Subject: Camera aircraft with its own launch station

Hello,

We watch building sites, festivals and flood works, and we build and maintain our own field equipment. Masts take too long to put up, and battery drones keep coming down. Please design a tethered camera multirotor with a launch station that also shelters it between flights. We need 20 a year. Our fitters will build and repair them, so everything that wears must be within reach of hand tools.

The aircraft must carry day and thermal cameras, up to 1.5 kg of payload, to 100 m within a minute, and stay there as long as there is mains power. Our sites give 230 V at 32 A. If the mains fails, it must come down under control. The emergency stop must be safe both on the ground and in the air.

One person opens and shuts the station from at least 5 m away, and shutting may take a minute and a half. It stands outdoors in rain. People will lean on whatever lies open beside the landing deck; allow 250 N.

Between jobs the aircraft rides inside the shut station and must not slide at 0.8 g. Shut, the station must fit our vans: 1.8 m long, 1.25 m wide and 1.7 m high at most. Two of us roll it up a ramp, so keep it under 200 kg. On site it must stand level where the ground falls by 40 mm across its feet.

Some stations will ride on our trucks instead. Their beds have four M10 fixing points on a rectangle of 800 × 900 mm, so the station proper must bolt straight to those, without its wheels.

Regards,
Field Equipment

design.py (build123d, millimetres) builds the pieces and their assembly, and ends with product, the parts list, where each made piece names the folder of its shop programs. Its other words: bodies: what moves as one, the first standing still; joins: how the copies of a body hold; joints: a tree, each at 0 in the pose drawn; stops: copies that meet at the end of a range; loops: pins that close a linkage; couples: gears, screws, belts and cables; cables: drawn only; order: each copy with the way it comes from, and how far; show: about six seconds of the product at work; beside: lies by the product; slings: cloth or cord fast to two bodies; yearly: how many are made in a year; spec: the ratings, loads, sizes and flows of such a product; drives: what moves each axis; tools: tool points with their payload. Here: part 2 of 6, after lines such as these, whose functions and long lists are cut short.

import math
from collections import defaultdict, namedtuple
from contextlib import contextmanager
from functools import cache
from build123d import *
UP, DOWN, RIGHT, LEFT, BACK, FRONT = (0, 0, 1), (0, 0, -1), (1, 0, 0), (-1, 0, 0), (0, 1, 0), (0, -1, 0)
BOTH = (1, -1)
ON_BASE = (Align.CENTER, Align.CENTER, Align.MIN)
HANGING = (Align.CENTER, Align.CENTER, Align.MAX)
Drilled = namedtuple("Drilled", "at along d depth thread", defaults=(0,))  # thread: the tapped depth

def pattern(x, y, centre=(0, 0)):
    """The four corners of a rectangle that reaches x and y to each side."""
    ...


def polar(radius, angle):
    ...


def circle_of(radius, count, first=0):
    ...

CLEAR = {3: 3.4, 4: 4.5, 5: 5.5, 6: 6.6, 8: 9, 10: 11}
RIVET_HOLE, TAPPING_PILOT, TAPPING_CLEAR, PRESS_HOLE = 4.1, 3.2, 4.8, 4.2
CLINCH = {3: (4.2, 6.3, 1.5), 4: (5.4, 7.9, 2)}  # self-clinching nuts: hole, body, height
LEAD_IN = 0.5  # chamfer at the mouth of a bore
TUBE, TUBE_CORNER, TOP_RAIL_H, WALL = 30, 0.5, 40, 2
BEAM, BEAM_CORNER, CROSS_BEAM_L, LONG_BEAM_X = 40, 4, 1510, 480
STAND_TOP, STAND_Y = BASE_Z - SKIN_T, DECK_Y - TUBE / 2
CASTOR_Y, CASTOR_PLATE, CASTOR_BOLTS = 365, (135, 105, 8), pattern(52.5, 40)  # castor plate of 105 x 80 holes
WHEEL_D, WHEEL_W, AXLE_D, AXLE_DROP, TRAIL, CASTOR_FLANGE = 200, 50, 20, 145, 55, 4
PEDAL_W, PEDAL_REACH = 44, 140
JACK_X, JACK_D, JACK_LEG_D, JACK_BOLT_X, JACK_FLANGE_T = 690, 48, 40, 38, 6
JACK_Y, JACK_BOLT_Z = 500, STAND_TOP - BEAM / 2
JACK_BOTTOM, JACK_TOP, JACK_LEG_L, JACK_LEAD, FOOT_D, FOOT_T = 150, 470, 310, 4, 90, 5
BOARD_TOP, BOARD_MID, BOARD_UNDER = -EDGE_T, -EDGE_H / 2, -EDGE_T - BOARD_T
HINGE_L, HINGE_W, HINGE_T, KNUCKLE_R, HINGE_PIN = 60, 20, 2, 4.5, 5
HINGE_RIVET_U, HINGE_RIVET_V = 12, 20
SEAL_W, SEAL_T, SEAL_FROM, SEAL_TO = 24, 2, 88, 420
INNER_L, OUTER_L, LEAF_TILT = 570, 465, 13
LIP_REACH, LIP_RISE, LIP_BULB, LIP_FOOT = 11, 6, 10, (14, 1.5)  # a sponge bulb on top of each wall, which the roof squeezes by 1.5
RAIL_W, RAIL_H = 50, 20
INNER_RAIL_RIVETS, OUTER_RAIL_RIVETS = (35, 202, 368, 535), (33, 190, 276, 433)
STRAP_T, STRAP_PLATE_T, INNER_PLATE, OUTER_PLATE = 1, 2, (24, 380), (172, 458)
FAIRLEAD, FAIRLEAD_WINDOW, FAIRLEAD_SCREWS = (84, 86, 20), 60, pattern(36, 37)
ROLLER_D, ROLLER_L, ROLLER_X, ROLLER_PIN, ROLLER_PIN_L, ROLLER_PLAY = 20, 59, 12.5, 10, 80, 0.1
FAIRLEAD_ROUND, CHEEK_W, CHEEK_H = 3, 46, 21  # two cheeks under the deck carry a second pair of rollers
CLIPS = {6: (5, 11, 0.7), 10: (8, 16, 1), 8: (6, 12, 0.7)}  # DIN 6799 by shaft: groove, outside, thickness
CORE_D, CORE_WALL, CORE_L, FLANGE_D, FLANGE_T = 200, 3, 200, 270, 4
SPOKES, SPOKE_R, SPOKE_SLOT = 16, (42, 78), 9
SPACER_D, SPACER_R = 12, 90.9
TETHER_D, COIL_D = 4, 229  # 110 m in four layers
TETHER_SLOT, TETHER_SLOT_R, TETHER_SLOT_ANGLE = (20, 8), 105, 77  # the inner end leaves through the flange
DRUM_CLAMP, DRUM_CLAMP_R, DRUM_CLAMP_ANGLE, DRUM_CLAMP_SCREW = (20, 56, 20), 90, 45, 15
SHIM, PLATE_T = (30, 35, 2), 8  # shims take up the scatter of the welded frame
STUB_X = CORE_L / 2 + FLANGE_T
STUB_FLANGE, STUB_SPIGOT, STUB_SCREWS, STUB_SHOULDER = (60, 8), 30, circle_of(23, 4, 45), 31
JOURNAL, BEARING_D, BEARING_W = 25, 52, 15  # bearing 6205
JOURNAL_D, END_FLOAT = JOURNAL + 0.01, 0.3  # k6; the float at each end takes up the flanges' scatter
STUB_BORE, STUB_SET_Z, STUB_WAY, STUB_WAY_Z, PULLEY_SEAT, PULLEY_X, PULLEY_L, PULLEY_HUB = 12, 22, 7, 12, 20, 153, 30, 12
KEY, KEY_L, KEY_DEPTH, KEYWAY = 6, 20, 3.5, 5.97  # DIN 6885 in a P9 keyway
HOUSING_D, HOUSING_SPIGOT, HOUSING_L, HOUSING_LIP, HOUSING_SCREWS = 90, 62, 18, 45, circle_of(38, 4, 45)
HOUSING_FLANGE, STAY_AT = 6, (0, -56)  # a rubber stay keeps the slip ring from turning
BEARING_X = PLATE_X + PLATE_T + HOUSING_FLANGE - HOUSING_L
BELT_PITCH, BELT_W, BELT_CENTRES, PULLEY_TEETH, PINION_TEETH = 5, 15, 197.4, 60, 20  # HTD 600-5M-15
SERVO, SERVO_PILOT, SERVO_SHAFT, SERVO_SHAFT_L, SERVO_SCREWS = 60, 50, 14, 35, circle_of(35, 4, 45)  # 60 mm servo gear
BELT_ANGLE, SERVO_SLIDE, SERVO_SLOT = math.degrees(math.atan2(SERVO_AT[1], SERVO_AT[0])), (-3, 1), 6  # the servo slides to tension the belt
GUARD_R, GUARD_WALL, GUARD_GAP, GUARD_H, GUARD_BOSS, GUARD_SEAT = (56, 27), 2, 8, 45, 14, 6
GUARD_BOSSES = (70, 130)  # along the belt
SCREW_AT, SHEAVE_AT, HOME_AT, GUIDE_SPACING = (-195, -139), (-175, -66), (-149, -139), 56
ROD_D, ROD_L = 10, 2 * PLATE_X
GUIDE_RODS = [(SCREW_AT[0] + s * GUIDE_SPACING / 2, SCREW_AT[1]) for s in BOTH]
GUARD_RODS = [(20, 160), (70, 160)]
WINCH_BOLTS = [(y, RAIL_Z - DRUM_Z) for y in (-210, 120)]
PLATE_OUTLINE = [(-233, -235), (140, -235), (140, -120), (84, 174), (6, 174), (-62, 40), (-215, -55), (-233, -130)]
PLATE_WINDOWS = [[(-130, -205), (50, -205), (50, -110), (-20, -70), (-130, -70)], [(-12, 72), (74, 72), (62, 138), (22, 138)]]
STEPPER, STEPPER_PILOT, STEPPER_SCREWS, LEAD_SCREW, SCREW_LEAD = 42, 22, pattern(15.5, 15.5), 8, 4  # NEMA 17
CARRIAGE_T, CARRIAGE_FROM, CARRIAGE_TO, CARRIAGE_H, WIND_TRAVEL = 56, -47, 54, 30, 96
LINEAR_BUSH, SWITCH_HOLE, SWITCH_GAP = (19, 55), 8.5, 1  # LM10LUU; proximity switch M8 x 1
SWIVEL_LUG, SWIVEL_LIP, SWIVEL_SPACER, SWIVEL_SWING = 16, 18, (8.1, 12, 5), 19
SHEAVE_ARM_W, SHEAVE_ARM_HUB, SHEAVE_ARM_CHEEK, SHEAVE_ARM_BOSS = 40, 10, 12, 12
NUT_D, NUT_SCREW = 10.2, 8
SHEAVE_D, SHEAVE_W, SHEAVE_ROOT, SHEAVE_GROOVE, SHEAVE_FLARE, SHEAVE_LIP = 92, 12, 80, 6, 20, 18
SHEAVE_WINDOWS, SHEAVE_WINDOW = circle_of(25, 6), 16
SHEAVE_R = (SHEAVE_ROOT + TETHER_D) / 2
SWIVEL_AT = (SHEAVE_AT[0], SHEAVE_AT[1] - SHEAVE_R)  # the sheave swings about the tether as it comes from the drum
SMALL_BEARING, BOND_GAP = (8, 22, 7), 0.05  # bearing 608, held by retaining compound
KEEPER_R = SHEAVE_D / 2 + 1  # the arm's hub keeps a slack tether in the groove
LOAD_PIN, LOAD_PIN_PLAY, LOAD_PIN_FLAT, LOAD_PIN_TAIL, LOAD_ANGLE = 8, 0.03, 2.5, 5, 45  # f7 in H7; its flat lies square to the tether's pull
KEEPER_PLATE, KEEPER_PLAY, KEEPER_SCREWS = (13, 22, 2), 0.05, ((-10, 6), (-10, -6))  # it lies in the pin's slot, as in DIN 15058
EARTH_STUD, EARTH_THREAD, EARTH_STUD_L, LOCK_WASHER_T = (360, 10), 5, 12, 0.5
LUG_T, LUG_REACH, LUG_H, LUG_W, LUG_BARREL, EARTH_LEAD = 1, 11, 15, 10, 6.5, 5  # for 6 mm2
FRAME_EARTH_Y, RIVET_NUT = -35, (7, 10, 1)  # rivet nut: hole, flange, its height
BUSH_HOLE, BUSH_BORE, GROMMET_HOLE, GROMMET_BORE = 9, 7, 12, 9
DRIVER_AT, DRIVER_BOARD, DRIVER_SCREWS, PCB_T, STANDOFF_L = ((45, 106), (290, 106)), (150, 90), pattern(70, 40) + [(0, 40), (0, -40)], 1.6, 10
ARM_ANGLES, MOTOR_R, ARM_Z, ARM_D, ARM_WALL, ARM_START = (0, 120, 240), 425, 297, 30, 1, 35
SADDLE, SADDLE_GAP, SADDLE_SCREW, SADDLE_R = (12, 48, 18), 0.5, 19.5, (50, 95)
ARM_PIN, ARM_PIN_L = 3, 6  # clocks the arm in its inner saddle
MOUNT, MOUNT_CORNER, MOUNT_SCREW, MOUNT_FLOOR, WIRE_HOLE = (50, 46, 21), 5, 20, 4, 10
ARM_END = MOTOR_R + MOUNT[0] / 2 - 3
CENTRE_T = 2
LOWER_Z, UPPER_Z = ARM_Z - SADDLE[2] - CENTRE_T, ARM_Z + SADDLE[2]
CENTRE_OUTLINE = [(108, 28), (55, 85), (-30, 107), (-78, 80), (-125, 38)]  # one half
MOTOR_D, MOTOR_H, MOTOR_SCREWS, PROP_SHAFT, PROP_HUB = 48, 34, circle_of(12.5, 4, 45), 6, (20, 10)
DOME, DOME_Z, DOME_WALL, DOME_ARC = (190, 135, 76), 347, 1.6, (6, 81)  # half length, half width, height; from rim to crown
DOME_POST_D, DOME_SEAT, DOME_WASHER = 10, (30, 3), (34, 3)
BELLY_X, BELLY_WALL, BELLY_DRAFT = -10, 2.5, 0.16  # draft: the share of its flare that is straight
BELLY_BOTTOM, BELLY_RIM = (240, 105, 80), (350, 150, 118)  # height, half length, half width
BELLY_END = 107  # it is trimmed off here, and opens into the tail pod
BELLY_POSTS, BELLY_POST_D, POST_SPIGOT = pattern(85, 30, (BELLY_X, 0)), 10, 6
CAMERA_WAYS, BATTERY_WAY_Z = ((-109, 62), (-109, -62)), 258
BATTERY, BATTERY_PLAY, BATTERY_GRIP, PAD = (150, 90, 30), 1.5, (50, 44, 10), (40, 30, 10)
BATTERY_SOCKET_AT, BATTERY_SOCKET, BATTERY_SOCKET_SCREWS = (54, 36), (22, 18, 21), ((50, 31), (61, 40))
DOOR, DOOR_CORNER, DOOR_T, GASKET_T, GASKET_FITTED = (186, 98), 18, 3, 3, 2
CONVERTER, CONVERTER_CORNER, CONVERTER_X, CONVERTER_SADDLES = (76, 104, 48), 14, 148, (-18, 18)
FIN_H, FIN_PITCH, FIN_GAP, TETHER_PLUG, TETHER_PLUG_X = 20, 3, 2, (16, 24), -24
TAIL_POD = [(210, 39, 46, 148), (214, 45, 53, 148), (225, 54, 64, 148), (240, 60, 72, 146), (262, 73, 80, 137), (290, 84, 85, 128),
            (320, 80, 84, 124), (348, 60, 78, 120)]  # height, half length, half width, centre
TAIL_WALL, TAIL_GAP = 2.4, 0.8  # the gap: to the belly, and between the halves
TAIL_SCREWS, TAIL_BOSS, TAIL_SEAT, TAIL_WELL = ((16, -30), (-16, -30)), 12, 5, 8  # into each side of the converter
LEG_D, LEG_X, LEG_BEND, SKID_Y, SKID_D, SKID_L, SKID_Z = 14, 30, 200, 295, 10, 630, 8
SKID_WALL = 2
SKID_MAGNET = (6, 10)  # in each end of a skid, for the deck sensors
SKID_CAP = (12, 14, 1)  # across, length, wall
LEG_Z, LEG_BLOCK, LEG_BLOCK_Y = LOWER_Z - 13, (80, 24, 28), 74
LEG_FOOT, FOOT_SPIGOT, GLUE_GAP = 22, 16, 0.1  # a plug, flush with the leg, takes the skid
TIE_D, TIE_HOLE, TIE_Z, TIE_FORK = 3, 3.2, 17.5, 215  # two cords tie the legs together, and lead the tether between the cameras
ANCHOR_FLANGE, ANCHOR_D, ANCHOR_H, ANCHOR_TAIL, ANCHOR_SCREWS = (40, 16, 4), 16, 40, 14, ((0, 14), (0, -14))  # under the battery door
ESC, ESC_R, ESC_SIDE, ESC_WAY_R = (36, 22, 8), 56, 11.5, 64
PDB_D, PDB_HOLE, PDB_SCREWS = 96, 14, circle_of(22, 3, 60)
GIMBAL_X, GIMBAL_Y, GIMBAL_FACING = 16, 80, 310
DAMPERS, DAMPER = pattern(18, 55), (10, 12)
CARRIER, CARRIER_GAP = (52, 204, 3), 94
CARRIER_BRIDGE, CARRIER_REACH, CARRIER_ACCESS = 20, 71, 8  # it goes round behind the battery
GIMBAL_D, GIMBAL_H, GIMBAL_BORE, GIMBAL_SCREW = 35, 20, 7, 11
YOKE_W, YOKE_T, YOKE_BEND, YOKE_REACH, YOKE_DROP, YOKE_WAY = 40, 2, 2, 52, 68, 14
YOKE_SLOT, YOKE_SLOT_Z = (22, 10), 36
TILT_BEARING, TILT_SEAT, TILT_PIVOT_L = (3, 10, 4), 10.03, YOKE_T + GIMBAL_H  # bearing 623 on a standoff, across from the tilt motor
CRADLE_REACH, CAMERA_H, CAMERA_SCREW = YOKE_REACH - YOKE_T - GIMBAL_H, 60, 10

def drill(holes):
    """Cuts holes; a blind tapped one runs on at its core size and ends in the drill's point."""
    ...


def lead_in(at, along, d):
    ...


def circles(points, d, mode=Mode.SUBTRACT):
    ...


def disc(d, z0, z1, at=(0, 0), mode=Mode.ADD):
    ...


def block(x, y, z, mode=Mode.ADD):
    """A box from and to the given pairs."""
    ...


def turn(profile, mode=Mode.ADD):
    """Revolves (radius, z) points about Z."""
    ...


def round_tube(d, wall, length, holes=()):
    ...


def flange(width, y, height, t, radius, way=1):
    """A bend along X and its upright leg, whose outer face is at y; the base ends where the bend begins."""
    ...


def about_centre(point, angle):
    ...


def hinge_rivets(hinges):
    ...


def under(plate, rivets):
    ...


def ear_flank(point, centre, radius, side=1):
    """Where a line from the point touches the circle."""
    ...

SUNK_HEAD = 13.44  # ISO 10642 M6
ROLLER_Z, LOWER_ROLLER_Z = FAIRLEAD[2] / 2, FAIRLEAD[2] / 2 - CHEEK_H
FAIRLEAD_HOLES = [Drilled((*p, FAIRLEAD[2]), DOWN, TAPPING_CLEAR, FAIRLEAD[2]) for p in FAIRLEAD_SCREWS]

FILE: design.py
ROLLER_SEATS = [Drilled((s * ROLLER_X, FAIRLEAD[1] / 2, ROLLER_Z), FRONT, ROLLER_PIN, FAIRLEAD[1]) for s in BOTH] + [
    Drilled((FAIRLEAD[0] / 2, s * ROLLER_X, LOWER_ROLLER_Z), LEFT, ROLLER_PIN, FAIRLEAD[0]) for s in BOTH]


@cache
def make_fairlead():
    with BuildPart() as frame:
        with BuildSketch():
            RectangleRounded(*FAIRLEAD[:2], 4)
        extrude(amount=FAIRLEAD[2])
        Box(FAIRLEAD[0], CHEEK_W, CHEEK_H, align=HANGING)
        with BuildSketch():
            RectangleRounded(FAIRLEAD_WINDOW, FAIRLEAD_WINDOW, 7.5)
        extrude(amount=CHEEK_H, both=True, mode=Mode.SUBTRACT)
        fillet(frame.faces().sort_by(Axis.Z)[-1].inner_wires()[0].edges(), FAIRLEAD_ROUND)
        drill(FAIRLEAD_HOLES + ROLLER_SEATS)
    return frame.part


@cache
def make_roller():
    with BuildPart() as roller:
        Cylinder(ROLLER_D / 2, ROLLER_L, align=ON_BASE)
        chamfer(roller.edges().filter_by(GeomType.CIRCLE), 1)
        Hole((ROLLER_PIN + ROLLER_PLAY) / 2)
    return roller.part


# ======== Winch

SPACERS = circle_of(SPACER_R, 4)
GUARD_SCREWS = [polar(r, BELT_ANGLE) for r in GUARD_BOSSES]
PLATE_HOLES = [Drilled((*p, PLATE_T), DOWN, d, PLATE_T, PLATE_T) for d, points in ((5, HOUSING_SCREWS + GUARD_SCREWS), (8, WINCH_BOLTS)) for p in points] + [Drilled((*HOME_AT, PLATE_T), DOWN, SWITCH_HOLE, PLATE_T)] + [
    Drilled((x + i, y + j, PLATE_T), DOWN, CLEAR[d], PLATE_T) for d, (x, y), points in
    ((3, SCREW_AT, STEPPER_SCREWS), (3, (0, 0), [STAY_AT]), (5, (0, 0), GUIDE_RODS + GUARD_RODS)) for i, j in points]
PLATE_SEATS = [((0, 0), HOUSING_SPIGOT), (SCREW_AT, STEPPER_PILOT + BOND_GAP)]


@cache
def make_winch_plate():
    with BuildPart() as plate:
        with BuildSketch() as outline:
            Polygon(*PLATE_OUTLINE, align=None)
            for window in PLATE_WINDOWS:
                Polygon(*window, align=None, mode=Mode.SUBTRACT)
            fillet(outline.vertices(), 8)
            for centre, d in PLATE_SEATS:
                circles([centre], d)
            with Locations(polar(BELT_CENTRES + sum(SERVO_SLIDE) / 2, BELT_ANGLE)):
                for points, width in (([(0, 0)], SERVO_PILOT + 0.5), (SERVO_SCREWS, SERVO_SLOT)):
                    with Locations(*points):
                        SlotCenterToCenter(SERVO_SLIDE[1] - SERVO_SLIDE[0], width, rotation=BELT_ANGLE, mode=Mode.SUBTRACT)
        extrude(amount=PLATE_T)
        drill(PLATE_HOLES)
    return plate.part


@cache
def make_belt_guard():
    """Stands on the winch plate, along X from the drum's axis."""
    with BuildPart() as guard:
        for inset, mode in ((0, Mode.ADD), (GUARD_WALL, Mode.SUBTRACT)):
            large, small = (r - inset for r in GUARD_R)
            lean = math.degrees(math.acos((large - small) / BELT_CENTRES))
            (a, b), (c, d) = polar(large, lean), polar(small, lean)
            with BuildSketch(Plane.XY.offset(GUARD_GAP)):
                Polygon((a, b), (a, -b), (BELT_CENTRES + c, -d), (BELT_CENTRES + c, d), align=None)
                Circle(large)
                circles([(BELT_CENTRES, 0)], 2 * small, Mode.ADD)
            extrude(amount=GUARD_H - GUARD_GAP - inset, mode=mode)
        for x in GUARD_BOSSES:
            disc(GUARD_BOSS, 0, GUARD_H, (x, 0))
            disc(GUARD_BOSS - 2 * GUARD_WALL, GUARD_SEAT, GUARD_H, (x, 0), Mode.SUBTRACT)
            disc(CLEAR[5], 0, GUARD_SEAT, (x, 0), Mode.SUBTRACT)
    return guard.part


DRUM_CLAMP_SCREWS = [about_centre((DRUM_CLAMP_R, s * DRUM_CLAMP_SCREW), DRUM_CLAMP_ANGLE) for s in BOTH]
FLANGE_HOLES = [Drilled((*p, FLANGE_T), DOWN, 4, FLANGE_T, FLANGE_T) for p in DRUM_CLAMP_SCREWS]


@cache
def make_drum_core():
    return round_tube(CORE_D, CORE_WALL, CORE_L)


@cache
def make_drum_flange():
    with BuildPart() as cheek:
        with BuildSketch():
            Circle(FLANGE_D / 2)
            Circle((STUB_SPIGOT + 0.2) / 2, mode=Mode.SUBTRACT)
            with PolarLocations(sum(SPOKE_R) / 2, SPOKES, 180 / SPOKES):
                SlotCenterToCenter(SPOKE_R[1] - SPOKE_R[0], SPOKE_SLOT, mode=Mode.SUBTRACT)
            circles(SPACERS, CLEAR[6])
            circles(STUB_SCREWS, CLEAR[5])
            with Locations(polar(TETHER_SLOT_R, TETHER_SLOT_ANGLE)):
                SlotOverall(*TETHER_SLOT, rotation=TETHER_SLOT_ANGLE + 90, mode=Mode.SUBTRACT)
        extrude(amount=FLANGE_T)
        drill(FLANGE_HOLES)
    return cheek.part


def rod_holes(length, thread):
    return [Drilled((0, 0, z), way, thread, 3.5 * thread, 2.6 * thread) for z, way in ((0, UP), (length, DOWN))]


def tapped_rod(d, length, thread):
    with BuildPart() as rod:
        Cylinder(d / 2, length, align=ON_BASE)
        chamfer(rod.edges().filter_by(GeomType.CIRCLE), 0.5)
        drill(rod_holes(length, thread))
    return rod.part


@cache
def make_drum_spacer():
    return tapped_rod(SPACER_D, CORE_L, 6)


@cache
def make_winch_rod():
    return tapped_rod(ROD_D, ROD_L, 5)


SHOULDER_Z, SEAT_Z = BEARING_X - STUB_X, PULLEY_X - STUB_X
KEY_Z = SEAT_Z + PULLEY_L / 2
STUB_HOLES = [Drilled((*p, STUB_FLANGE[1]), DOWN, 5, STUB_FLANGE[1], STUB_FLANGE[1]) for p in STUB_SCREWS]
SET_HOLE = Drilled((STUB_SHOULDER / 2, 0, STUB_SET_Z), LEFT, 5, STUB_SHOULDER / 2 - 4, STUB_SHOULDER / 2 - 4)
LEAD_WAY = Drilled((*polar(STUB_SHOULDER / 2, DRUM_CLAMP_ANGLE - 90), STUB_WAY_Z), (*polar(-1, DRUM_CLAMP_ANGLE - 90), 0), STUB_WAY, STUB_SHOULDER / 2 - 4)
STUB_ROOT = [(STUB_SPIGOT / 2 - 0.5, -FLANGE_T), (STUB_SPIGOT / 2, 0.5 - FLANGE_T), (STUB_SPIGOT / 2, 0), (STUB_FLANGE[0] / 2, 0), (STUB_FLANGE[0] / 2, STUB_FLANGE[1]),
             (STUB_SHOULDER / 2, STUB_FLANGE[1]), (STUB_SHOULDER / 2, SHOULDER_Z), (JOURNAL_D / 2, SHOULDER_Z)]
DRIVE_STUB = STUB_ROOT + [(JOURNAL_D / 2, SEAT_Z - 0.5), (JOURNAL_D / 2 - 0.5, SEAT_Z), (PULLEY_SEAT / 2 - 0.01, SEAT_Z),
                          (PULLEY_SEAT / 2 - 0.01, SEAT_Z + PULLEY_L - 0.5), (PULLEY_SEAT / 2 - 0.51, SEAT_Z + PULLEY_L)]
HOLLOW_STUB = STUB_ROOT + [(JOURNAL_D / 2, SHOULDER_Z + BEARING_W + 0.5), (JOURNAL_D / 2 - 0.5, SHOULDER_Z + BEARING_W + 1)]


@cache
def make_drive_stub():
    with BuildPart() as stub:
        turn([(0, -FLANGE_T), *DRIVE_STUB, (0, DRIVE_STUB[-1][1])])
        with BuildSketch(Plane.YZ.offset(PULLEY_SEAT / 2 - KEY_DEPTH)):
            with Locations((0, KEY_Z)):
                SlotOverall(KEY_L, KEYWAY, rotation=90)
        extrude(amount=KEY, mode=Mode.SUBTRACT)
        drill(STUB_HOLES)
    return stub.part


@cache
def make_hollow_stub():
    with BuildPart() as stub:
        turn([(STUB_BORE / 2, -FLANGE_T), *HOLLOW_STUB, (STUB_BORE / 2, HOLLOW_STUB[-1][1])])
        drill([*STUB_HOLES, SET_HOLE, LEAD_WAY])
    return stub.part


HOUSING_HOLES = [Drilled((*p, -HOUSING_L), UP, CLEAR[5], HOUSING_FLANGE) for p in HOUSING_SCREWS]
SPIGOT_R = HOUSING_SPIGOT / 2 - 0.02
HOUSING_OUTSIDE = [(HOUSING_D / 2, -HOUSING_L), (HOUSING_D / 2, HOUSING_FLANGE - HOUSING_L), (SPIGOT_R, HOUSING_FLANGE - HOUSING_L), (SPIGOT_R, -0.5), (SPIGOT_R - 0.5, 0)]
HOUSING_INSIDE = [(BEARING_D / 2 + 0.5, 0), (BEARING_D / 2, -0.5), (BEARING_D / 2, -BEARING_W - END_FLOAT), (HOUSING_LIP / 2, -BEARING_W - END_FLOAT), (HOUSING_LIP / 2, -HOUSING_L)]


@cache
def make_bearing_housing():
    with BuildPart() as housing:
        turn(HOUSING_OUTSIDE + HOUSING_INSIDE)
        drill(HOUSING_HOLES)
    return housing.part


SWIVEL_H, LUG_BACK = SWIVEL_AT[1] - SCREW_AT[1], CARRIAGE_FROM + SWIVEL_LUG
CARRIAGE_BORES = [(s * GUIDE_SPACING / 2, 0) for s in BOTH]
BUSH_SEAT, SWIVEL_SEAT = LINEAR_BUSH[0] + BOND_GAP, SMALL_BEARING[1] + BOND_GAP
CARRIAGE_HOLES = [Drilled((0, 0, CARRIAGE_T), DOWN, round(NUT_D + 0.1, 1), CARRIAGE_T)] + [Drilled((0, s * NUT_SCREW, CARRIAGE_T), DOWN, 3, 13, 10) for s in BOTH]
SWIVEL_BORES = [Drilled((CARRIAGE_FROM, SWIVEL_H, CARRIAGE_T / 2), RIGHT, d, depth) for d, depth in ((SWIVEL_SEAT, 2 * SMALL_BEARING[2]), (SWIVEL_LIP, SWIVEL_LUG + 1))]


@cache
def make_carriage():
    """About the lead screw; its lug carries the two bearings on which the sheave arm swings."""
    half, top = CARRIAGE_H / 2, SWIVEL_H + SWIVEL_LUG
    with BuildPart() as carriage:
        with BuildSketch() as outline:
            Polygon((CARRIAGE_FROM, -half), (CARRIAGE_TO, -half), (CARRIAGE_TO, half), (LUG_BACK, half), (LUG_BACK, top), (CARRIAGE_FROM, top), align=None)
            fillet(outline.vertices().sort_by_distance((LUG_BACK, half, 0))[0], 9)
            circles(CARRIAGE_BORES, BUSH_SEAT)
        extrude(amount=CARRIAGE_T)
        drill(CARRIAGE_HOLES + SWIVEL_BORES)
        for centre in CARRIAGE_BORES:
            lead_in((*centre, CARRIAGE_T), DOWN, BUSH_SEAT)
        lead_in(SWIVEL_BORES[0].at, RIGHT, SWIVEL_SEAT)
    return carriage.part


HUB_X = SCREW_AT[0] + LUG_BACK + SWIVEL_SPACER[2] + 2 * SMALL_BEARING[2] - SWIVEL_LUG - SWIVEL_AT[0]
CHEEK_FACE = SHEAVE_ARM_CHEEK - SHEAVE_ARM_W / 2
LOAD_FRAME = Pos(0, SHEAVE_R, -SHEAVE_ARM_W / 2) * Rot(0, 0, LOAD_ANGLE)  # on the arm's back, with X along the tether's pull
KEEPER_HOLES = [Drilled(tuple((LOAD_FRAME * Pos(*p)).position), UP, 3, SHEAVE_ARM_CHEEK, SHEAVE_ARM_CHEEK) for p in KEEPER_SCREWS]
SHEAVE_ARM_HOLES = [Drilled((0, SHEAVE_R, CHEEK_FACE), DOWN, LOAD_PIN, SHEAVE_ARM_CHEEK), Drilled((HUB_X, 0, 0), RIGHT, 8, 18, 14)]


@cache
def make_sheave_arm():
    """It swings about X; the corners of its underside stop it on the carriage."""
    axle, low, high = (0, SHEAVE_R), (HUB_X / 2, -SHEAVE_ARM_HUB), (HUB_X, 1.4 * SHEAVE_ARM_HUB)
    with BuildPart() as arm:
        with BuildSketch():
            Polygon(high, (HUB_X, -SWIVEL_SPACER[1] / 2), (HUB_X + 7, -SHEAVE_ARM_HUB), low,
                    ear_flank(low, axle, SHEAVE_ARM_BOSS), ear_flank(high, axle, SHEAVE_ARM_BOSS, -1), align=None)
            circles([axle], 2 * SHEAVE_ARM_BOSS, Mode.ADD)
        extrude(amount=SHEAVE_ARM_W / 2, both=True)
        disc(2 * KEEPER_R, CHEEK_FACE, SHEAVE_ARM_W / 2, axle, Mode.SUBTRACT)
        drill(SHEAVE_ARM_HOLES + KEEPER_HOLES)
    return arm.part


@cache
def make_keeper_plate():
    """Its edge lies on the load pin's flat, so that the pin neither turns nor walks."""
    length, width, t = KEEPER_PLATE
    with BuildPart() as keeper:
        with BuildSketch():
            with Locations((-LOAD_PIN_FLAT - KEEPER_PLAY - length / 2, 0)):
                RectangleRounded(length, width, 2)
            circles(KEEPER_SCREWS, CLEAR[3])
        extrude(amount=t)
    return keeper.part


SHEAVE_SEAT = (SMALL_BEARING[1] + BOND_GAP) / 2
SHEAVE_INSIDE = [(SHEAVE_SEAT + 0.5, SHEAVE_W / 2), (SHEAVE_SEAT, SHEAVE_W / 2 - 0.5), (SHEAVE_SEAT, -SMALL_BEARING[2] / 2),
                 (SHEAVE_LIP / 2, -SMALL_BEARING[2] / 2), (SHEAVE_LIP / 2, -SHEAVE_W / 2)]


GROOVE_R = (SHEAVE_ROOT + SHEAVE_GROOVE) / 2
SHEAVE_HOLES = [Drilled((*p, SHEAVE_W / 2), DOWN, SHEAVE_WINDOW, SHEAVE_W) for p in SHEAVE_WINDOWS]


@cache
def make_sheave():
    (x, y), (out, up) = polar(SHEAVE_GROOVE / 2, 90 + SHEAVE_FLARE), polar(SHEAVE_GROOVE, SHEAVE_FLARE)
    with BuildPart() as sheave:
        with BuildSketch(Plane.XZ):
            Polygon(*SHEAVE_INSIDE, (SHEAVE_D / 2, -SHEAVE_W / 2), (SHEAVE_D / 2, SHEAVE_W / 2), align=None)
            with Locations((GROOVE_R, 0)):
                Circle(SHEAVE_GROOVE / 2, mode=Mode.SUBTRACT)
                Polygon((x, -y), (x + out, -y - up), (x + out, y + up), (x, y), align=None, mode=Mode.SUBTRACT)
        revolve(axis=Axis.Z)
        drill(SHEAVE_HOLES)
    return sheave.part


# ======== Aircraft

SADDLE_SCREWS = [about_centre((r, s * SADDLE_SCREW), angle) for angle in ARM_ANGLES for r in SADDLE_R for s in BOTH]
LEG_SCREWS = pattern(LEG_X, LEG_BLOCK_Y)
ESC_WAYS = [about_centre((ESC_WAY_R, s * ESC_SIDE), angle + 60) for angle in ARM_ANGLES for s in BOTH]
LOWER_PLATE_HOLES = [Drilled((*p, CENTRE_T), DOWN, PRESS_HOLE, CENTRE_T) for p in SADDLE_SCREWS]
UPPER_PLATE_HOLES = [Drilled((*p, CENTRE_T), DOWN, PRESS_HOLE, CENTRE_T) for p in PDB_SCREWS]


def centre_plate(holes, pressed):
    with BuildPart() as plate:
        with BuildSketch() as outline:
            Polygon(*CENTRE_OUTLINE, *[(x, -y) for x, y in reversed(CENTRE_OUTLINE)], align=None)
            fillet(outline.vertices(), 8)
            for points, d in holes:
                circles(points, d)
        extrude(amount=CENTRE_T)
        drill(pressed)
    return plate.part


@cache
def make_lower_plate():
    return centre_plate([(LEG_SCREWS + [(0, s * LEG_BLOCK_Y) for s in BOTH], CLEAR[4]), ([*BELLY_POSTS, *BATTERY_SOCKET_SCREWS], CLEAR[3])], LOWER_PLATE_HOLES)


@cache
def make_upper_plate():
    return centre_plate([(SADDLE_SCREWS, CLEAR[3]), (ESC_WAYS, GROMMET_HOLE), ([(0, 0)], CLEAR[5])], UPPER_PLATE_HOLES)


ARM_L = ARM_END - ARM_START
ARM_HOLES = [Drilled((r - ARM_START - ARM_L / 2, 0, side * ARM_D / 2), (0, 0, -side), d + 0.1, depth) for r, side, d, depth in (
    (MOTOR_R, 1, WIRE_HOLE, ARM_D), (SADDLE_R[0], 1, ARM_PIN, 2 * ARM_WALL), (CONVERTER_X + CONVERTER_SADDLES[0], -1, ARM_PIN, 2 * ARM_WALL))]


@cache
def make_arm():
    """The hole underneath takes the converter's dowel on the tail arm, and drains the other two."""
    return round_tube(ARM_D, ARM_WALL, ARM_L, ARM_HOLES)


SADDLE_HOLES = [Drilled((0, s * SADDLE_SCREW, SADDLE[2]), DOWN, CLEAR[3], SADDLE[2]) for s in BOTH] + [Drilled((0, 0, SADDLE[2]), DOWN, ARM_PIN, ARM_PIN_L)]


@cache
def make_saddle():
    """Half of a split clamp, about the arm's axis."""
    with BuildPart() as saddle:
        with BuildSketch(Plane.YZ):
            with Locations((0, (SADDLE[2] + SADDLE_GAP) / 2)):
                Rectangle(SADDLE[1], SADDLE[2] - SADDLE_GAP)
            Circle(ARM_D / 2, mode=Mode.SUBTRACT)
        extrude(amount=SADDLE[0] / 2, both=True)
        drill(SADDLE_HOLES)
    return saddle.part


MOUNT_H = MOUNT[2] - SADDLE_GAP
MOUNT_CLAMP = [(s * MOUNT_SCREW, s * SADDLE_SCREW) for s in BOTH]
MOUNT_HOLES = ([Drilled((*p, MOUNT[2]), DOWN, CLEAR[3], MOUNT_H) for p in MOUNT_CLAMP + MOTOR_SCREWS] + [Drilled((0, 0, MOUNT[2]), DOWN, WIRE_HOLE, MOUNT_H)]
               + [Drilled((x, -y, SADDLE_GAP), UP, 3, 14, 11) for x, y in MOUNT_CLAMP])
MOUNT_COUNTERBORE = 6


@cache
def make_motor_mount():
    """Half of a pod; the other half is the same piece turned over."""
    with BuildPart() as mount:
        with BuildSketch(Plane.XY.offset(SADDLE_GAP)):
            RectangleRounded(*MOUNT[:2], MOUNT_CORNER)
        extrude(amount=MOUNT_H)
        Cylinder(ARM_D / 2, MOUNT[0], rotation=(0, 90, 0), mode=Mode.SUBTRACT)
        with Locations(*MOTOR_SCREWS):
            Cylinder(MOUNT_COUNTERBORE / 2, MOUNT[2] - MOUNT_FLOOR, align=ON_BASE, mode=Mode.SUBTRACT)
        drill(MOUNT_HOLES)
    return mount.part


LEG_TIP = LEG_BLOCK_Y - LEG_BLOCK[1] / 2
LEG_RISE, LEG_RUN = LEG_Z - LEG_BEND - LEG_FOOT, SKID_Y - LEG_BEND - LEG_TIP
LEG_HOLES = [Drilled((0, LEG_BLOCK_Y, LEG_Z + LEG_D / 2), DOWN, CLEAR[4], LEG_D)]


@cache
def make_leg():
    with BuildPart() as leg:
        with BuildLine(Plane.YZ):
            upright = Line((SKID_Y, LEG_FOOT), (SKID_Y, LEG_FOOT + LEG_RISE))
            bow = RadiusArc(upright @ 1, (SKID_Y - LEG_BEND, LEG_Z), -LEG_BEND)
            Line(bow @ 1, (LEG_TIP, LEG_Z))
        with BuildSketch(Plane.XY.offset(LEG_FOOT)):
            with Locations((0, SKID_Y)):
                Circle(LEG_D / 2)
                Circle(LEG_D / 2 - ARM_WALL, mode=Mode.SUBTRACT)
        sweep()
        drill(LEG_HOLES)
    return leg.part


LEG_DROP = LOWER_Z - LEG_Z
LEG_SEATS = [Drilled((s * LEG_X, LEG_BLOCK[1] / 2, -LEG_DROP), FRONT, LEG_D + GLUE_GAP, LEG_BLOCK[1]) for s in BOTH]
LEG_BLOCK_HOLES = [Drilled((0, 0, 0), DOWN, 4, 16, 12)] + [hole for s in BOTH for hole in (
    Drilled((s * LEG_X, 0, 0), DOWN, CLEAR[4], LEG_DROP), Drilled((s * LEG_X, 0, -LEG_BLOCK[2]), UP, 4, LEG_BLOCK[2] - LEG_DROP, LEG_BLOCK[2] - LEG_DROP))]


@cache
def make_leg_block():
    with BuildPart() as holder:
        with BuildSketch(Plane.XZ):
            with Locations((0, -LEG_BLOCK[2] / 2)):
                RectangleRounded(LEG_BLOCK[0], LEG_BLOCK[2], 4)
        extrude(amount=LEG_BLOCK[1] / 2, both=True)
        drill(LEG_SEATS + LEG_BLOCK_HOLES)
        for seat in LEG_SEATS:
            lead_in(seat.at, seat.along, seat.d)
    return holder.part


SPIGOT_R, SPIGOT_TOP = (LEG_D - GLUE_GAP) / 2 - ARM_WALL, LEG_FOOT + FOOT_SPIGOT
FOOT_PROFILE = [(SPIGOT_R - LEAD_IN, SPIGOT_TOP), (SPIGOT_R, SPIGOT_TOP - LEAD_IN), (SPIGOT_R, LEG_FOOT), (LEG_D / 2, LEG_FOOT), (LEG_D / 2, LEAD_IN)]

FOOT_HOLES = [Drilled((LEG_D / 2, 0, SKID_Z), LEFT, SKID_D + GLUE_GAP, LEG_D), Drilled((0, LEG_D / 2, TIE_Z), FRONT, TIE_HOLE, LEG_D)]


@cache
def make_leg_foot():
    """Bonded into the leg's end; the skid passes through it, and above that the tie."""
    with BuildPart() as foot:
        turn([(0, SPIGOT_TOP), *FOOT_PROFILE, (LEG_D / 2 - LEAD_IN, 0), (0, 0)])
        drill(FOOT_HOLES)
    return foot.part


SKID_HOLES = [Drilled((s * SKID_L / 2, 0, 0), (-s, 0, 0), SKID_MAGNET[0] + 2 * GLUE_GAP, SKID_MAGNET[1]) for s in BOTH]


@cache
def make_skid():
    return round_tube(SKID_D, SKID_WALL, SKID_L, SKID_HOLES)


def ovals(rows, x=0):
    """A solid through level ellipses: height, half length, half width, and the centre if it is not at x."""
    with BuildPart() as solid:
        for z, a, b, *centre in rows:
            with BuildSketch(Plane(origin=(*(centre or [x]), 0, z))):
                Ellipse(a, b)
        loft()
    return solid.part


def dome_rows(wall, start=DOME_ARC[0]):
    a, b, h = (size - wall for size in DOME)
    rim = math.sin(math.radians(DOME_ARC[0])) * DOME[2]
    angles = [math.radians(start + k * (DOME_ARC[1] - start) / 10) for k in range(11)]
    return [(h * math.sin(t) - rim, a * math.cos(t), b * math.cos(t)) for t in angles]


DOME_H, DOME_INSIDE = dome_rows(0)[-1][0], dome_rows(DOME_WALL)[-1][0]
DOME_HOLES = [Drilled((0, 0, DOME_H), DOWN, CLEAR[5], 2 * DOME_WALL)]


@cache
def make_dome():
    with BuildPart() as dome:
        add(ovals(dome_rows(0)))
        add(ovals(dome_rows(DOME_WALL, 3)), mode=Mode.SUBTRACT)
        drill(DOME_HOLES)
    return dome.part


POST_H = DOME_Z + DOME_INSIDE - UPPER_Z - CENTRE_T
DOME_POST = [(DOME_SEAT[0] / 2, POST_H), (DOME_SEAT[0] / 2, POST_H - DOME_SEAT[1]), (DOME_POST_D / 2, POST_H - DOME_SEAT[1] - 10), (DOME_POST_D / 2, 0)]


@cache
def make_dome_post():
    with BuildPart() as post:
        turn([(0, POST_H), *DOME_POST, (0, 0)])
        drill(rod_holes(POST_H, 5))
    return post.part


DOME_CAP = [(DOME_WASHER[0] / 2, 0), (DOME_WASHER[0] / 2, 1), (DOME_WASHER[0] / 2 - 6, DOME_WASHER[1])]


@cache
def make_dome_washer():
    with BuildPart() as washer:
        turn([(CLEAR[5] / 2, 0), *DOME_CAP, (CLEAR[5] / 2, DOME_WASHER[1])])
    return washer.part


BELLY_FLOOR = BELLY_BOTTOM[0] + BELLY_WALL
DAMPER_POINTS = [(GIMBAL_X + x, y) for x, y in DAMPERS]


def belly_rows(wall):
    """A bowl that leaves its flat bottom level and reaches its rim with draft."""
    (z0, a0, b0), (z1, a1, b1) = BELLY_BOTTOM, BELLY_RIM
    shares = [((k / 11) ** 1.5, (1 - BELLY_DRAFT) * (1 - (1 - k / 11) ** 4) + BELLY_DRAFT * (k / 11) ** 1.5) for k in range(12)]
    return [(z0 + wall + (z1 - z0) * up, a0 + (a1 - wall - a0) * out, b0 + (b1 - wall - b0) * out) for up, out in shares]


BELLY_HOLES = [
    *[Drilled((*p, BELLY_BOTTOM[0]), UP, POST_SPIGOT + 0.5, BELLY_WALL) for p in BELLY_POSTS],
    *[Drilled((*p, BELLY_BOTTOM[0]), UP, CLEAR[3], BELLY_WALL) for p in DAMPER_POINTS],
    *[Drilled((*p, BELLY_BOTTOM[0]), UP, 12, 25) for p in CAMERA_WAYS],
    *[Drilled((*polar(160, angle), ARM_Z), (*polar(-1, angle), 0), ARM_D + 1, 60) for angle in ARM_ANGLES[1:]],
    *[Drilled((x, y, LEG_Z - 1), (0, -y, 0), LEG_D + 6, 40) for x, y in pattern(LEG_X, 130)],
]


@cache
def make_belly():
    with BuildPart() as belly:
        add(ovals(belly_rows(0), BELLY_X))
        add(ovals(belly_rows(BELLY_WALL), BELLY_X), mode=Mode.SUBTRACT)
        split(bisect_by=Plane.YZ.offset(BELLY_END), keep=Keep.BOTTOM)
        with BuildSketch(Plane(origin=(BELLY_X, 0, BELLY_BOTTOM[0]))):
            RectangleRounded(BATTERY[0] + 2 * BATTERY_PLAY, BATTERY[1] + 2 * BATTERY_PLAY, 5.5)
        extrude(amount=2 * BELLY_WALL, mode=Mode.SUBTRACT)
        drill(BELLY_HOLES)
    return belly.part


DOOR_Z = BELLY_BOTTOM[0] - GASKET_FITTED
BELLY_POST_L = LOWER_Z - DOOR_Z
BELLY_POST = [(POST_SPIGOT / 2 - 0.5, 0), (POST_SPIGOT / 2, 0.5), (POST_SPIGOT / 2, BELLY_FLOOR - DOOR_Z), (BELLY_POST_D / 2, BELLY_FLOOR - DOOR_Z), (BELLY_POST_D / 2, BELLY_POST_L)]


@cache
def make_belly_post():
    """The battery door is screwed tight to its spigot, and the door's gasket presses the belly against its shoulder."""
    with BuildPart() as post:
        turn([(0, 0), *BELLY_POST, (0, BELLY_POST_L)])
        drill(rod_holes(BELLY_POST_L, 3))
    return post.part


DOOR_HOLES = [Drilled((*p, DOOR_T), DOWN, CLINCH[4][0], DOOR_T) for p in ANCHOR_SCREWS]


def door_sheet(t, holes, pressed=()):
    with BuildPart() as sheet:
        with BuildSketch():
            with Locations((BELLY_X, 0)):
                RectangleRounded(*DOOR, DOOR_CORNER)
            for points, d in holes:
                circles(points, d)
        extrude(amount=t)
        drill(pressed)
    return sheet.part


@cache
def make_battery_door():
    """It carries the tether's anchor, and leads its pull into the four belly posts."""
    return door_sheet(DOOR_T, [(BELLY_POSTS, CLEAR[3])], DOOR_HOLES)


@cache
def make_door_gasket():
    return door_sheet(GASKET_T, [(BELLY_POSTS, POST_SPIGOT + 1), (ANCHOR_SCREWS, CLINCH[4][1] + 1)])


CONVERTER_SCREWS = [(x, s * SADDLE_SCREW) for x in CONVERTER_SADDLES for s in BOTH]


@cache
def make_tail_pod(side):
    """Half of the fairing round the converter. It runs into the belly and up under the dome; the fan draws through its mouth, and the air leaves under the dome's rim."""
    skin, face = ovals(TAIL_POD), Plane(origin=(CONVERTER_X, CONVERTER[1] / 2, ARM_Z), x_dir=LEFT, z_dir=BACK)
    reach, (mouth, *inside) = max(row[2] for row in TAIL_POD), [(z, a - TAIL_WALL, b - TAIL_WALL, x) for z, a, b, x in TAIL_POD]
    with BuildPart() as bosses:
        with BuildSketch(face):
            circles(TAIL_SCREWS, TAIL_BOSS, Mode.ADD)
        extrude(amount=reach)
    with BuildPart() as hollow:
        add(ovals(inside))
        with BuildSketch(Plane(origin=(mouth[3], 0, mouth[0]))):
            Ellipse(*mouth[1:3])
        extrude(amount=inside[0][0] - mouth[0])
        add(bosses.part, mode=Mode.SUBTRACT)
    with BuildPart() as pod:
        add(skin)
        add(hollow.part, mode=Mode.SUBTRACT)
        split(bisect_by=Plane.ZX.offset(TAIL_GAP / 2))
        add(ovals(belly_rows(-TAIL_GAP), BELLY_X), mode=Mode.SUBTRACT)
        drill([Drilled((CONVERTER_X, 0, ARM_Z), RIGHT, ARM_D + 2 * TAIL_GAP, reach)])
        for d, start in ((CLEAR[3], 0), (TAIL_WELL, TAIL_SEAT)):
            with BuildSketch(face.offset(start)):
                circles(TAIL_SCREWS, d, Mode.ADD)
            extrude(amount=reach, mode=Mode.SUBTRACT)
        if side < 0:
            mirror(about=Plane.XZ, mode=Mode.REPLACE)
    return pod.part


@cache
def make_power_board():
    with BuildPart() as board:
        with BuildSketch():
            Circle(PDB_D / 2)
            Circle(PDB_HOLE / 2, mode=Mode.SUBTRACT)
            circles(PDB_SCREWS, 3.2)
        extrude(amount=PCB_T)
    return board.part


GIMBAL_SCREWS = [(s * GIMBAL_SCREW, 0) for s in BOTH]


def gimbal_face(y=0):
    circles([(x, y) for x, _ in GIMBAL_SCREWS], CLEAR[3])
    circles([(0, y)], BUSH_HOLE)


@cache
def make_gimbal_carrier():
    """A pad for each gimbal, joined behind the battery, which drops between them and goes out forward; a key reaches the door's screws through the bridge."""
    with BuildPart() as carrier:
        with BuildSketch():
            RectangleRounded(*CARRIER[:2], 18)
            with Locations((CARRIER_REACH / 2, 0)):
                RectangleRounded(CARRIER_REACH, CARRIER_GAP + 2 * CARRIER_BRIDGE, CARRIER_BRIDGE)
            with Locations((-CARRIER_BRIDGE, 0)):
                RectangleRounded(2 * CARRIER_REACH, CARRIER_GAP, 6, mode=Mode.SUBTRACT)
            circles(DAMPERS, CLEAR[3])
            circles([(x - GIMBAL_X, y) for x, y in BELLY_POSTS if x > 0], CARRIER_ACCESS)
            for s in BOTH:
                gimbal_face(s * GIMBAL_Y)
        extrude(amount=CARRIER[2])
    return carrier.part


def pivot_hole(reach, height, d):
    return Drilled((0, -reach, height), BACK, d, YOKE_T)


def gimbal_fork(reach, height, base_holes, way_holes, pivot, slotted=False):
    """A strip with round ends, bent to a U; it carries a motor on the leg toward +Y, and the pivot on the other."""
    with BuildPart() as fork:
        with BuildSketch():
            Rectangle(YOKE_W, 2 * (reach - YOKE_BEND - YOKE_T))
            for points, d in base_holes:
                circles(points, d)
        extrude(amount=YOKE_T)
        for s in BOTH:
            flange(YOKE_W, s * reach, height, YOKE_T, YOKE_BEND, s)
            with BuildSketch(Plane.XZ.offset(-s * reach)):
                circles([(0, height)], YOKE_W, Mode.ADD)
            extrude(amount=s * YOKE_T)
        if slotted:
            with BuildSketch(Plane.XZ):
                with Locations((0, YOKE_SLOT_Z)):
                    SlotOverall(*YOKE_SLOT, rotation=90)
            extrude(amount=reach, both=True, mode=Mode.SUBTRACT)
        holes = [([(x, height) for x, _ in GIMBAL_SCREWS], CLEAR[3]), ([(0, height)], BUSH_HOLE), *way_holes]
        drill([Drilled((x, reach, z), FRONT, d, YOKE_T) for points, d in holes for x, z in points] + [pivot])
    return fork.part


YOKE_SEAT = pivot_hole(YOKE_REACH, YOKE_DROP, TILT_SEAT)


@cache
def make_gimbal_yoke():
    return gimbal_fork(YOKE_REACH, YOKE_DROP, [(GIMBAL_SCREWS, CLEAR[3]), ([(0, 0)], BUSH_HOLE)], [([(0, YOKE_WAY)], BUSH_HOLE)], YOKE_SEAT, True)


CAMERA_SCREWS = [(s * CAMERA_SCREW, 0) for s in BOTH]
CRADLE_DROP = CAMERA_H / 2 + YOKE_T
CRADLE_SEAT = pivot_hole(CRADLE_REACH, CRADLE_DROP, PRESS_HOLE)


@cache
def make_camera_cradle():
    return gimbal_fork(CRADLE_REACH, CRADLE_DROP, [(CAMERA_SCREWS, CLEAR[3])], [], CRADLE_SEAT)


# ======== Standard parts

def hexagon(across, z0, z1, mode=Mode.ADD):
    with BuildSketch(Plane.XY.offset(z0), mode=Mode.PRIVATE) as flats:
        RegularPolygon(across / 2, 6, major_radius=False)
    extrude(flats.sketch, amount=z1 - z0, mode=mode)


@cache
def make_cap_screw(d, length):
    head, key = {3: (5.5, 2.5), 5: (8.5, 4), 6: (10, 5), 8: (13, 6), 10: (16, 8)}[d]
    with BuildPart() as screw:
        turn([(0, -length), (d / 2, -length), (d / 2, 0), (head / 2, 0), (head / 2, d), (0, d)])
        hexagon(key, 0.45 * d, d, Mode.SUBTRACT)
    return screw.part


@cache
def make_button_screw(d, length):
    head, key = {3: (5.7, 2), 4: (7.6, 2.5), 5: (9.5, 3), 8: (14, 5)}[d]
    with BuildPart() as screw:
        turn([(0, -length), (d / 2, -length), (d / 2, 0), (head / 2, 0), (head / 2, 0.1 * d), (0.4 * head, 0.36 * d), (0.42 * d, 0.55 * d), (0, 0.55 * d)])
        hexagon(key, 0.22 * d, d, Mode.SUBTRACT)
    return screw.part


@cache
def make_sunk_screw(length):
    with BuildPart() as screw:
        turn([(0, -length), (3, -length), (3, 3 - SUNK_HEAD / 2), (SUNK_HEAD / 2, 0), (0, 0)])
        hexagon(4, -2.5, 0, Mode.SUBTRACT)
    return screw.part


@cache
def make_set_screw(length):
    with BuildPart() as screw:
        disc(5, -length, 0)
        hexagon(2.5, -2.3, 0, Mode.SUBTRACT)
    return screw.part


@cache
def make_tapping_screw(length):
    with BuildPart() as screw:
        turn([(0, -length), (0.4, -length), (2.1, 3.4 - length), (2.1, 0), (4, 0), (4, 2), (2.6, 3.5), (0, 3.5)])
        for size in ((4, 0.9), (0.9, 4)):
            with Locations((0, 0, 1.6)):
                Box(*size, 2, align=ON_BASE, mode=Mode.SUBTRACT)
    return screw.part


@cache
def make_rivet(grip):
    with BuildPart() as rivet:
        turn([(0, 2.4), (2.2, 1.7), (3.5, 0), (2, 0), (2, -grip), (3.5, -grip), (2.2, -grip - 1.7), (0, -grip - 2.4)])
    return rivet.part


@cache
def make_blind_rivet(grip, head=8):
    """As set, with the stub of its mandrel inside."""
    with BuildPart() as rivet:
        turn([(0, -1), (1.2, -1), (1.2, 1.3), (head / 2 - 1.5, 1), (head / 2, 0.3), (head / 2, 0), (2, 0), (2, -grip), (3, -grip), (3, -grip - 1.5), (2, -grip - 3), (2, -grip - 5), (0, -grip - 5)])
    return rivet.part


@cache
def make_ring(inside, outside, height):
    """Washers, standoffs and bearing rings, standing on z = 0."""
    with BuildPart() as ring:
        disc(outside, min(0, height), max(0, height))
        Hole(inside / 2)
    return ring.part


@cache
def make_lock_nut(d):
    flats, body, height = {4: (7, 3.2, 5), 5: (8, 4.7, 6.2), 6: (10, 5.2, 7), 10: (16, 8.4, 11.4)}[d]
    with BuildPart() as nut:
        hexagon(flats, 0, body)
        disc(flats - 1, body, height)
        Hole(d / 2)
    return nut.part


@cache
def make_earth_stud():
    with BuildPart() as stud:
        disc(EARTH_THREAD, 0, EARTH_STUD_L)
    return stud.part


@cache
def make_nut(d, flats, height):
    with BuildPart() as nut:
        hexagon(flats, 0, height)
        Hole(d / 2)
    return nut.part


@cache
def make_rivet_nut():
    """As set in the wall of a tube."""
    (hole, head, height), r = RIVET_NUT, EARTH_THREAD / 2
    with BuildPart() as nut:
        turn([(r, height), (head / 2, height), (head / 2, 0), (hole / 2, 0), (hole / 2, -WALL), (head / 2 - 0.5, -WALL), (hole / 2, -WALL - 2), (hole / 2, -9), (r, -9)])
    return nut.part


@cache
def make_earth_lug():
    with BuildPart() as lug:
        with BuildSketch():
            SlotCenterToCenter(LUG_REACH, LUG_W)
        extrude(amount=LUG_T)
        disc(LUG_BARREL, LUG_T, LUG_H, (LUG_REACH / 2, 0))
        disc(EARTH_THREAD + 0.3, 0, LUG_T, (-LUG_REACH / 2, 0), Mode.SUBTRACT)
    return lug.part


@cache
def make_cable_bush():
    """Its flange lies on z = 0."""
    with BuildPart() as bush:
        disc(BUSH_HOLE - GLUE_GAP, -2, 0)
        disc(BUSH_HOLE + 3, 0, 1)
        Hole(BUSH_BORE / 2)
    return bush.part


@cache
def make_clinch_nut(d):
    hole, body, height = CLINCH[d]
    with BuildPart() as nut:
        turn([(d / 2, -0.9), (hole / 2, -0.9), (hole / 2, 0), (body / 2, 0), (body / 2, height), (d / 2, height)])
    return nut.part


@cache
def make_clip(shaft):
    """It opens toward -X."""
    groove, outside, t = CLIPS[shaft]
    with BuildPart() as clip:
        with BuildSketch():
            Circle(outside / 2)
            Circle(groove / 2, mode=Mode.SUBTRACT)
            Rectangle(outside, 0.85 * groove, align=(Align.MAX, Align.CENTER), mode=Mode.SUBTRACT)
        extrude(amount=t)
    return clip.part


@cache
def make_dowel(d, length):
    with BuildPart() as dowel:
        disc(d, 0, length)
        chamfer(dowel.edges().filter_by(GeomType.CIRCLE), d / 10)
    return dowel.part


@cache
def make_magnet():
    with BuildPart() as magnet:
        disc(SKID_MAGNET[0], 0, SKID_MAGNET[1])
    return magnet.part


@cache
def make_shim():
    """Its slot opens toward -Y."""
    with BuildPart() as shim:
        with BuildSketch():
            with Locations((0, 4)):
                RectangleRounded(*SHIM[:2], 3)
            SlotCenterPoint((0, -SHIM[1] / 2), (0, 0), CLEAR[8], mode=Mode.SUBTRACT)
        extrude(amount=SHIM[2])
    return shim.part


@cache
def make_key():
    with BuildPart() as key:
        with BuildSketch():
            SlotOverall(KEY_L, KEY)
        extrude(amount=KEY)
    return key.part


# ======== Bought units

def tapped(points, d, z, depth):
    """Blind threads of a bought unit, from z by depth."""
    return [Drilled((*p, z), UP if depth > 0 else DOWN, d, abs(depth)) for p in points]


@cache
def make_tether_anchor():
    """It hangs from its flange. The tether's aramid is potted in its barrel, whose mouth is belled; the cores leave at the side."""
    bore, r, mouth = (TETHER_D + 0.5) / 2, ANCHOR_D / 2, -ANCHOR_H
    with BuildPart() as anchor:
        with BuildSketch():
            SlotOverall(*ANCHOR_FLANGE[:2], rotation=90)
            circles(ANCHOR_SCREWS, CLEAR[4])
        extrude(amount=-ANCHOR_FLANGE[2])
        turn([(0, 0), (r, 0), (r, mouth / 2), (r - 2, mouth), (bore + 2.5, mouth), (bore + 0.7, mouth + 2), (bore, mouth + 6), (0, mouth + 6)])
    return anchor.part


@cache
def make_skid_cap():
    """Its floor lies on the skid's end at z = 0."""
    d, length, wall = SKID_CAP
    with BuildPart() as cap:
        disc(d, wall - length, wall)
        fillet(cap.edges().sort_by(Axis.Z)[-1], 1.5)
        disc(SKID_D, -length, 0, mode=Mode.SUBTRACT)
    return cap.part


@cache
def make_tether_plug():
    d, length = TETHER_PLUG
    with BuildPart() as plug:
        turn([(0, -8), (6, -8), (6, 0), (d / 2, 0), (d / 2, length - 8), (4, length), (0, length)])
    return plug.part


@cache
def make_drum_clamp():
    with BuildPart() as clamp:
        with BuildSketch():
            RectangleRounded(*DRUM_CLAMP[:2], 4)
            circles([(0, s * DRUM_CLAMP_SCREW) for s in BOTH], CLEAR[4])
        extrude(amount=DRUM_CLAMP[2])
    return clamp.part


@cache
def make_hinge_half(way, t=HINGE_T):
    """way -1: the leaf with the pin and three knuckles; 1: the wing with two. The pin lies along Y."""
    knuckle = HINGE_L / 5
    with BuildPart() as half:
        block((way * (KNUCKLE_R + 0.5), way * HINGE_W), (-HINGE_L / 2, HINGE_L / 2), (-KNUCKLE_R, t - KNUCKLE_R))
        for k in (-2, 0, 2) if way < 0 else (-1, 1):
            length = knuckle - 0.4 * (way > 0)
            block((0, way * HINGE_W), (k * knuckle - length / 2, k * knuckle + length / 2), (-KNUCKLE_R, t - KNUCKLE_R))
            with Locations((0, k * knuckle, 0)):
                Cylinder(KNUCKLE_R, length, rotation=(90, 0, 0))
        Cylinder(HINGE_PIN / 2 + 0.05 * (way > 0), HINGE_L, rotation=(90, 0, 0), mode=Mode.ADD if way < 0 else Mode.SUBTRACT)
        drill([Drilled((way * HINGE_RIVET_U, v, 0), DOWN, RIVET_HOLE, KNUCKLE_R) for v in hinge_rivets([0])])
    return half.part


LEAF_FRAME = Pos(INNER_L, 0, BOARD_TOP + KNUCKLE_R) * Rot(0, -LEAF_TILT, 0) * Pos(0, 0, -BOARD_TOP - KNUCKLE_R)


@cache
def make_strap():
    """Webbing, taut between the two strap plates; in the inner leaf's frame."""
    def side(w):
        outer = [(LEAF_FRAME * Pos(u, 0, w)).position for u in (OUTER_PLATE[0] - 1, OUTER_PLATE[1])]
        return [(INNER_PLATE[0], w), (INNER_PLATE[1] + 1, w), *[(p.X, p.Z) for p in outer]]
    with BuildPart() as strap:
        with BuildSketch(Plane.XZ):
            Polygon(*side(0), *reversed(side(STRAP_T)), align=None)
        extrude(amount=RAIL_W / 2 - 1, both=True)
        drill([Drilled((u, 0, STRAP_T), DOWN, RIVET_HOLE, STRAP_T) for u in under(INNER_PLATE, INNER_RAIL_RIVETS)])
        with Locations(*[LEAF_FRAME * Pos(u, 0, 0) for u in under(OUTER_PLATE, OUTER_RAIL_RIVETS)]):
            Cylinder(RIVET_HOLE / 2, 4 * STRAP_T, mode=Mode.SUBTRACT)
    return strap.part


@cache
def make_seam_seal():
    with BuildPart() as seal:
        Box(SEAL_W, SEAL_TO - SEAL_FROM, SEAL_T, align=ON_BASE)
    return seal.part


@cache
def make_sponge_seal(length, width, height):
    # Its hollow is left out
    with BuildPart() as seal:
        with BuildSketch(Plane.YZ):
            with Locations((0, height / 2)):
                SlotOverall(width, height)
        extrude(amount=length / 2, both=True)
    return seal.part


@cache
def make_lip_seal(length):
    """Along X, as it stands free; its foot lies on an edging's back at y = 0, under the edging's top at z = 0."""
    # Its hollow is left out
    (width, t), r = LIP_FOOT, LIP_BULB / 2
    y, z = LIP_REACH - r, LIP_RISE - r
    with BuildPart() as seal:
        with BuildSketch(Plane.YZ):
            Polygon((0, -width), (t, -width), (t, -r), (y, z - r / 2), (y - r / 2, z), (0, -t), align=None)
            circles([(y, z)], LIP_BULB, Mode.ADD)
        extrude(amount=length / 2, both=True)
    return seal.part


def actuator_eye(size):
    Cylinder(size.pin / 2, 2 * size.rod, rotation=(90, 0, 0), mode=Mode.SUBTRACT)


@cache
def make_actuator_case(size):
    """From its rear pin along +X, with the motor beside the tube; a key in the motor's shaft winds it by hand."""
    with BuildPart() as case:
        with BuildSketch(Plane.XZ):
            SlotCenterPoint((size.lug / 2, 0), (size.lug, 0), 0.9 * size.rod)
        extrude(amount=size.rod / 2, both=True)
        with BuildSketch(Plane.YZ.offset(size.lug)):
            SlotCenterPoint((size.offset / 2, 0), (size.offset, 0), size.thick)
        extrude(amount=size.gear)
        with BuildSketch(Plane.YZ.offset(size.lug)):
            with Locations((size.offset, 0)):
                RegularPolygon(3, 6, major_radius=False)
        extrude(amount=8, mode=Mode.SUBTRACT)
        front = Plane.YZ.offset(size.lug + size.gear)
        with BuildSketch(front):
            circles([(size.offset, 0)], size.motor, Mode.ADD)
        extrude(amount=size.motor_l)
        with BuildSketch(front):
            Circle(size.tube / 2)
            Circle(size.rod / 2 + 0.05, mode=Mode.SUBTRACT)
        extrude(amount=size.tube_l - size.lug - size.gear)
        actuator_eye(size)
    return case.part


@cache
def make_actuator_rod(size):
    """From its eye along -X."""
    with BuildPart() as rod:
        with BuildSketch(Plane.YZ):
            Circle(size.rod / 2)
        extrude(amount=-size.rod_l)
        Sphere(size.rod / 2, rotation=(0, 90, 0), arc_size1=0, align=ON_BASE)
        actuator_eye(size)
    return rod.part


@cache
def make_tube_plug(width, height, corner):
    # Its ribs, which are a press fit in the tube, are drawn flattened
    with BuildPart() as plug:
        for inset, length in ((0, 4), (WALL, -10)):
            with BuildSketch():
                RectangleRounded(width - 2 * inset, height - 2 * inset, max(corner - inset, 0.2))
            extrude(amount=length)
        chamfer(plug.edges().group_by(Axis.Z)[-1], min(1.5, corner / 2))
    return plug.part


@cache
def make_arm_plug():
    with BuildPart() as plug:
        disc(ARM_D - 0.5, 0, 2.5)
        disc(ARM_D - 2 * ARM_WALL - GLUE_GAP, -8, 0)
    return plug.part


@cache
def make_castor_top():
    with BuildPart() as top:
        with BuildSketch():
            RectangleRounded(*CASTOR_PLATE[:2], 8)
            circles(CASTOR_BOLTS, CLEAR[8])
        extrude(amount=-CASTOR_FLANGE)
        turn([(0, -4), (44, -4), (42, -14), (10, -14), (10, -28.1), (15, -28.1), (15, -32), (0, -32)])
    return top.part


@cache
def make_castor_fork():
    """The wheel trails toward +X, under the pedal that locks it and the swivel."""
    with BuildPart() as fork:
        with BuildSketch(Plane.XZ):
            Polygon((-32, -24), (TRAIL - 5, -24), (TRAIL + 17, -AXLE_DROP), (TRAIL - 15, -AXLE_DROP - 8), align=None)
            circles([(TRAIL, -AXLE_DROP)], 34, Mode.ADD)
        extrude(amount=WHEEL_W / 2 + 8, both=True)
        block((-WHEEL_D, WHEEL_D), (-WHEEL_W / 2 - 5, WHEEL_W / 2 + 5), (-28, -WHEEL_D), Mode.SUBTRACT)
        with BuildSketch(Plane.XZ):
            Polygon((TRAIL - 10, -28), (TRAIL + 25, -28), (PEDAL_REACH - 25, -50), (PEDAL_REACH, -50), (PEDAL_REACH, -46), (PEDAL_REACH - 24, -46),
                    (TRAIL + 26, -24), (TRAIL - 10, -24), align=None)
        extrude(amount=PEDAL_W / 2, both=True)
        disc(84, -24, -14.1)
        disc(20.1, -28, -14, mode=Mode.SUBTRACT)
        with Locations((TRAIL, 0, -AXLE_DROP)):
            Cylinder(AXLE_D / 2, WHEEL_W + 26, rotation=(90, 0, 0))
    return fork.part


@cache
def make_castor_wheel():
    r, w = WHEEL_D / 2, WHEEL_W / 2
    with BuildPart() as wheel:
        half = [(AXLE_D / 2 + 0.05, w + 4.8), (20, w + 4.8), (24, 8), (r - 38, 8), (r - 30, w), (r, w)]
        turn([*half, *[(x, -z) for x, z in reversed(half)]])
        fillet([e for e in wheel.edges().filter_by(GeomType.CIRCLE) if e.radius > r - 1], 14)
    return wheel.part


@cache
def make_jack_tube():
    """About the foot's centre on the floor, with its flange toward +Y."""
    face = JACK_Y - STAND_Y - BEAM / 2
    with BuildPart() as tube:
        disc(JACK_D, JACK_BOTTOM, JACK_TOP)
        with BuildSketch(Plane.XZ.offset(-face)):
            with Locations((0, JACK_BOLT_Z)):
                RectangleRounded(2 * JACK_BOLT_X + 26, 60, 8)
            circles([(s * JACK_BOLT_X, JACK_BOLT_Z) for s in BOTH], CLEAR[10])
        extrude(amount=JACK_FLANGE_T)
        block((-14, 14), (0, face), (JACK_BOLT_Z - 28, JACK_BOLT_Z + 28))
        disc(JACK_D + 8, JACK_BOLT_Z - 28, JACK_BOLT_Z + 28)
        disc(JACK_LEG_D + 0.2, JACK_BOTTOM, JACK_TOP - 6, mode=Mode.SUBTRACT)
        disc(16.1, JACK_BOTTOM, JACK_TOP, mode=Mode.SUBTRACT)
    return tube.part


@cache
def make_jack_leg():
    with BuildPart() as leg:
        turn([(0, 0), (FOOT_D / 2, 0), (FOOT_D / 2, FOOT_T), (JACK_LEG_D / 2, FOOT_T), (JACK_LEG_D / 2, JACK_LEG_L), (8.05, JACK_LEG_L),
              (8.05, JACK_LEG_L - 25), (17, JACK_LEG_L - 25), (17, FOOT_T), (0, FOOT_T)])
    return leg.part
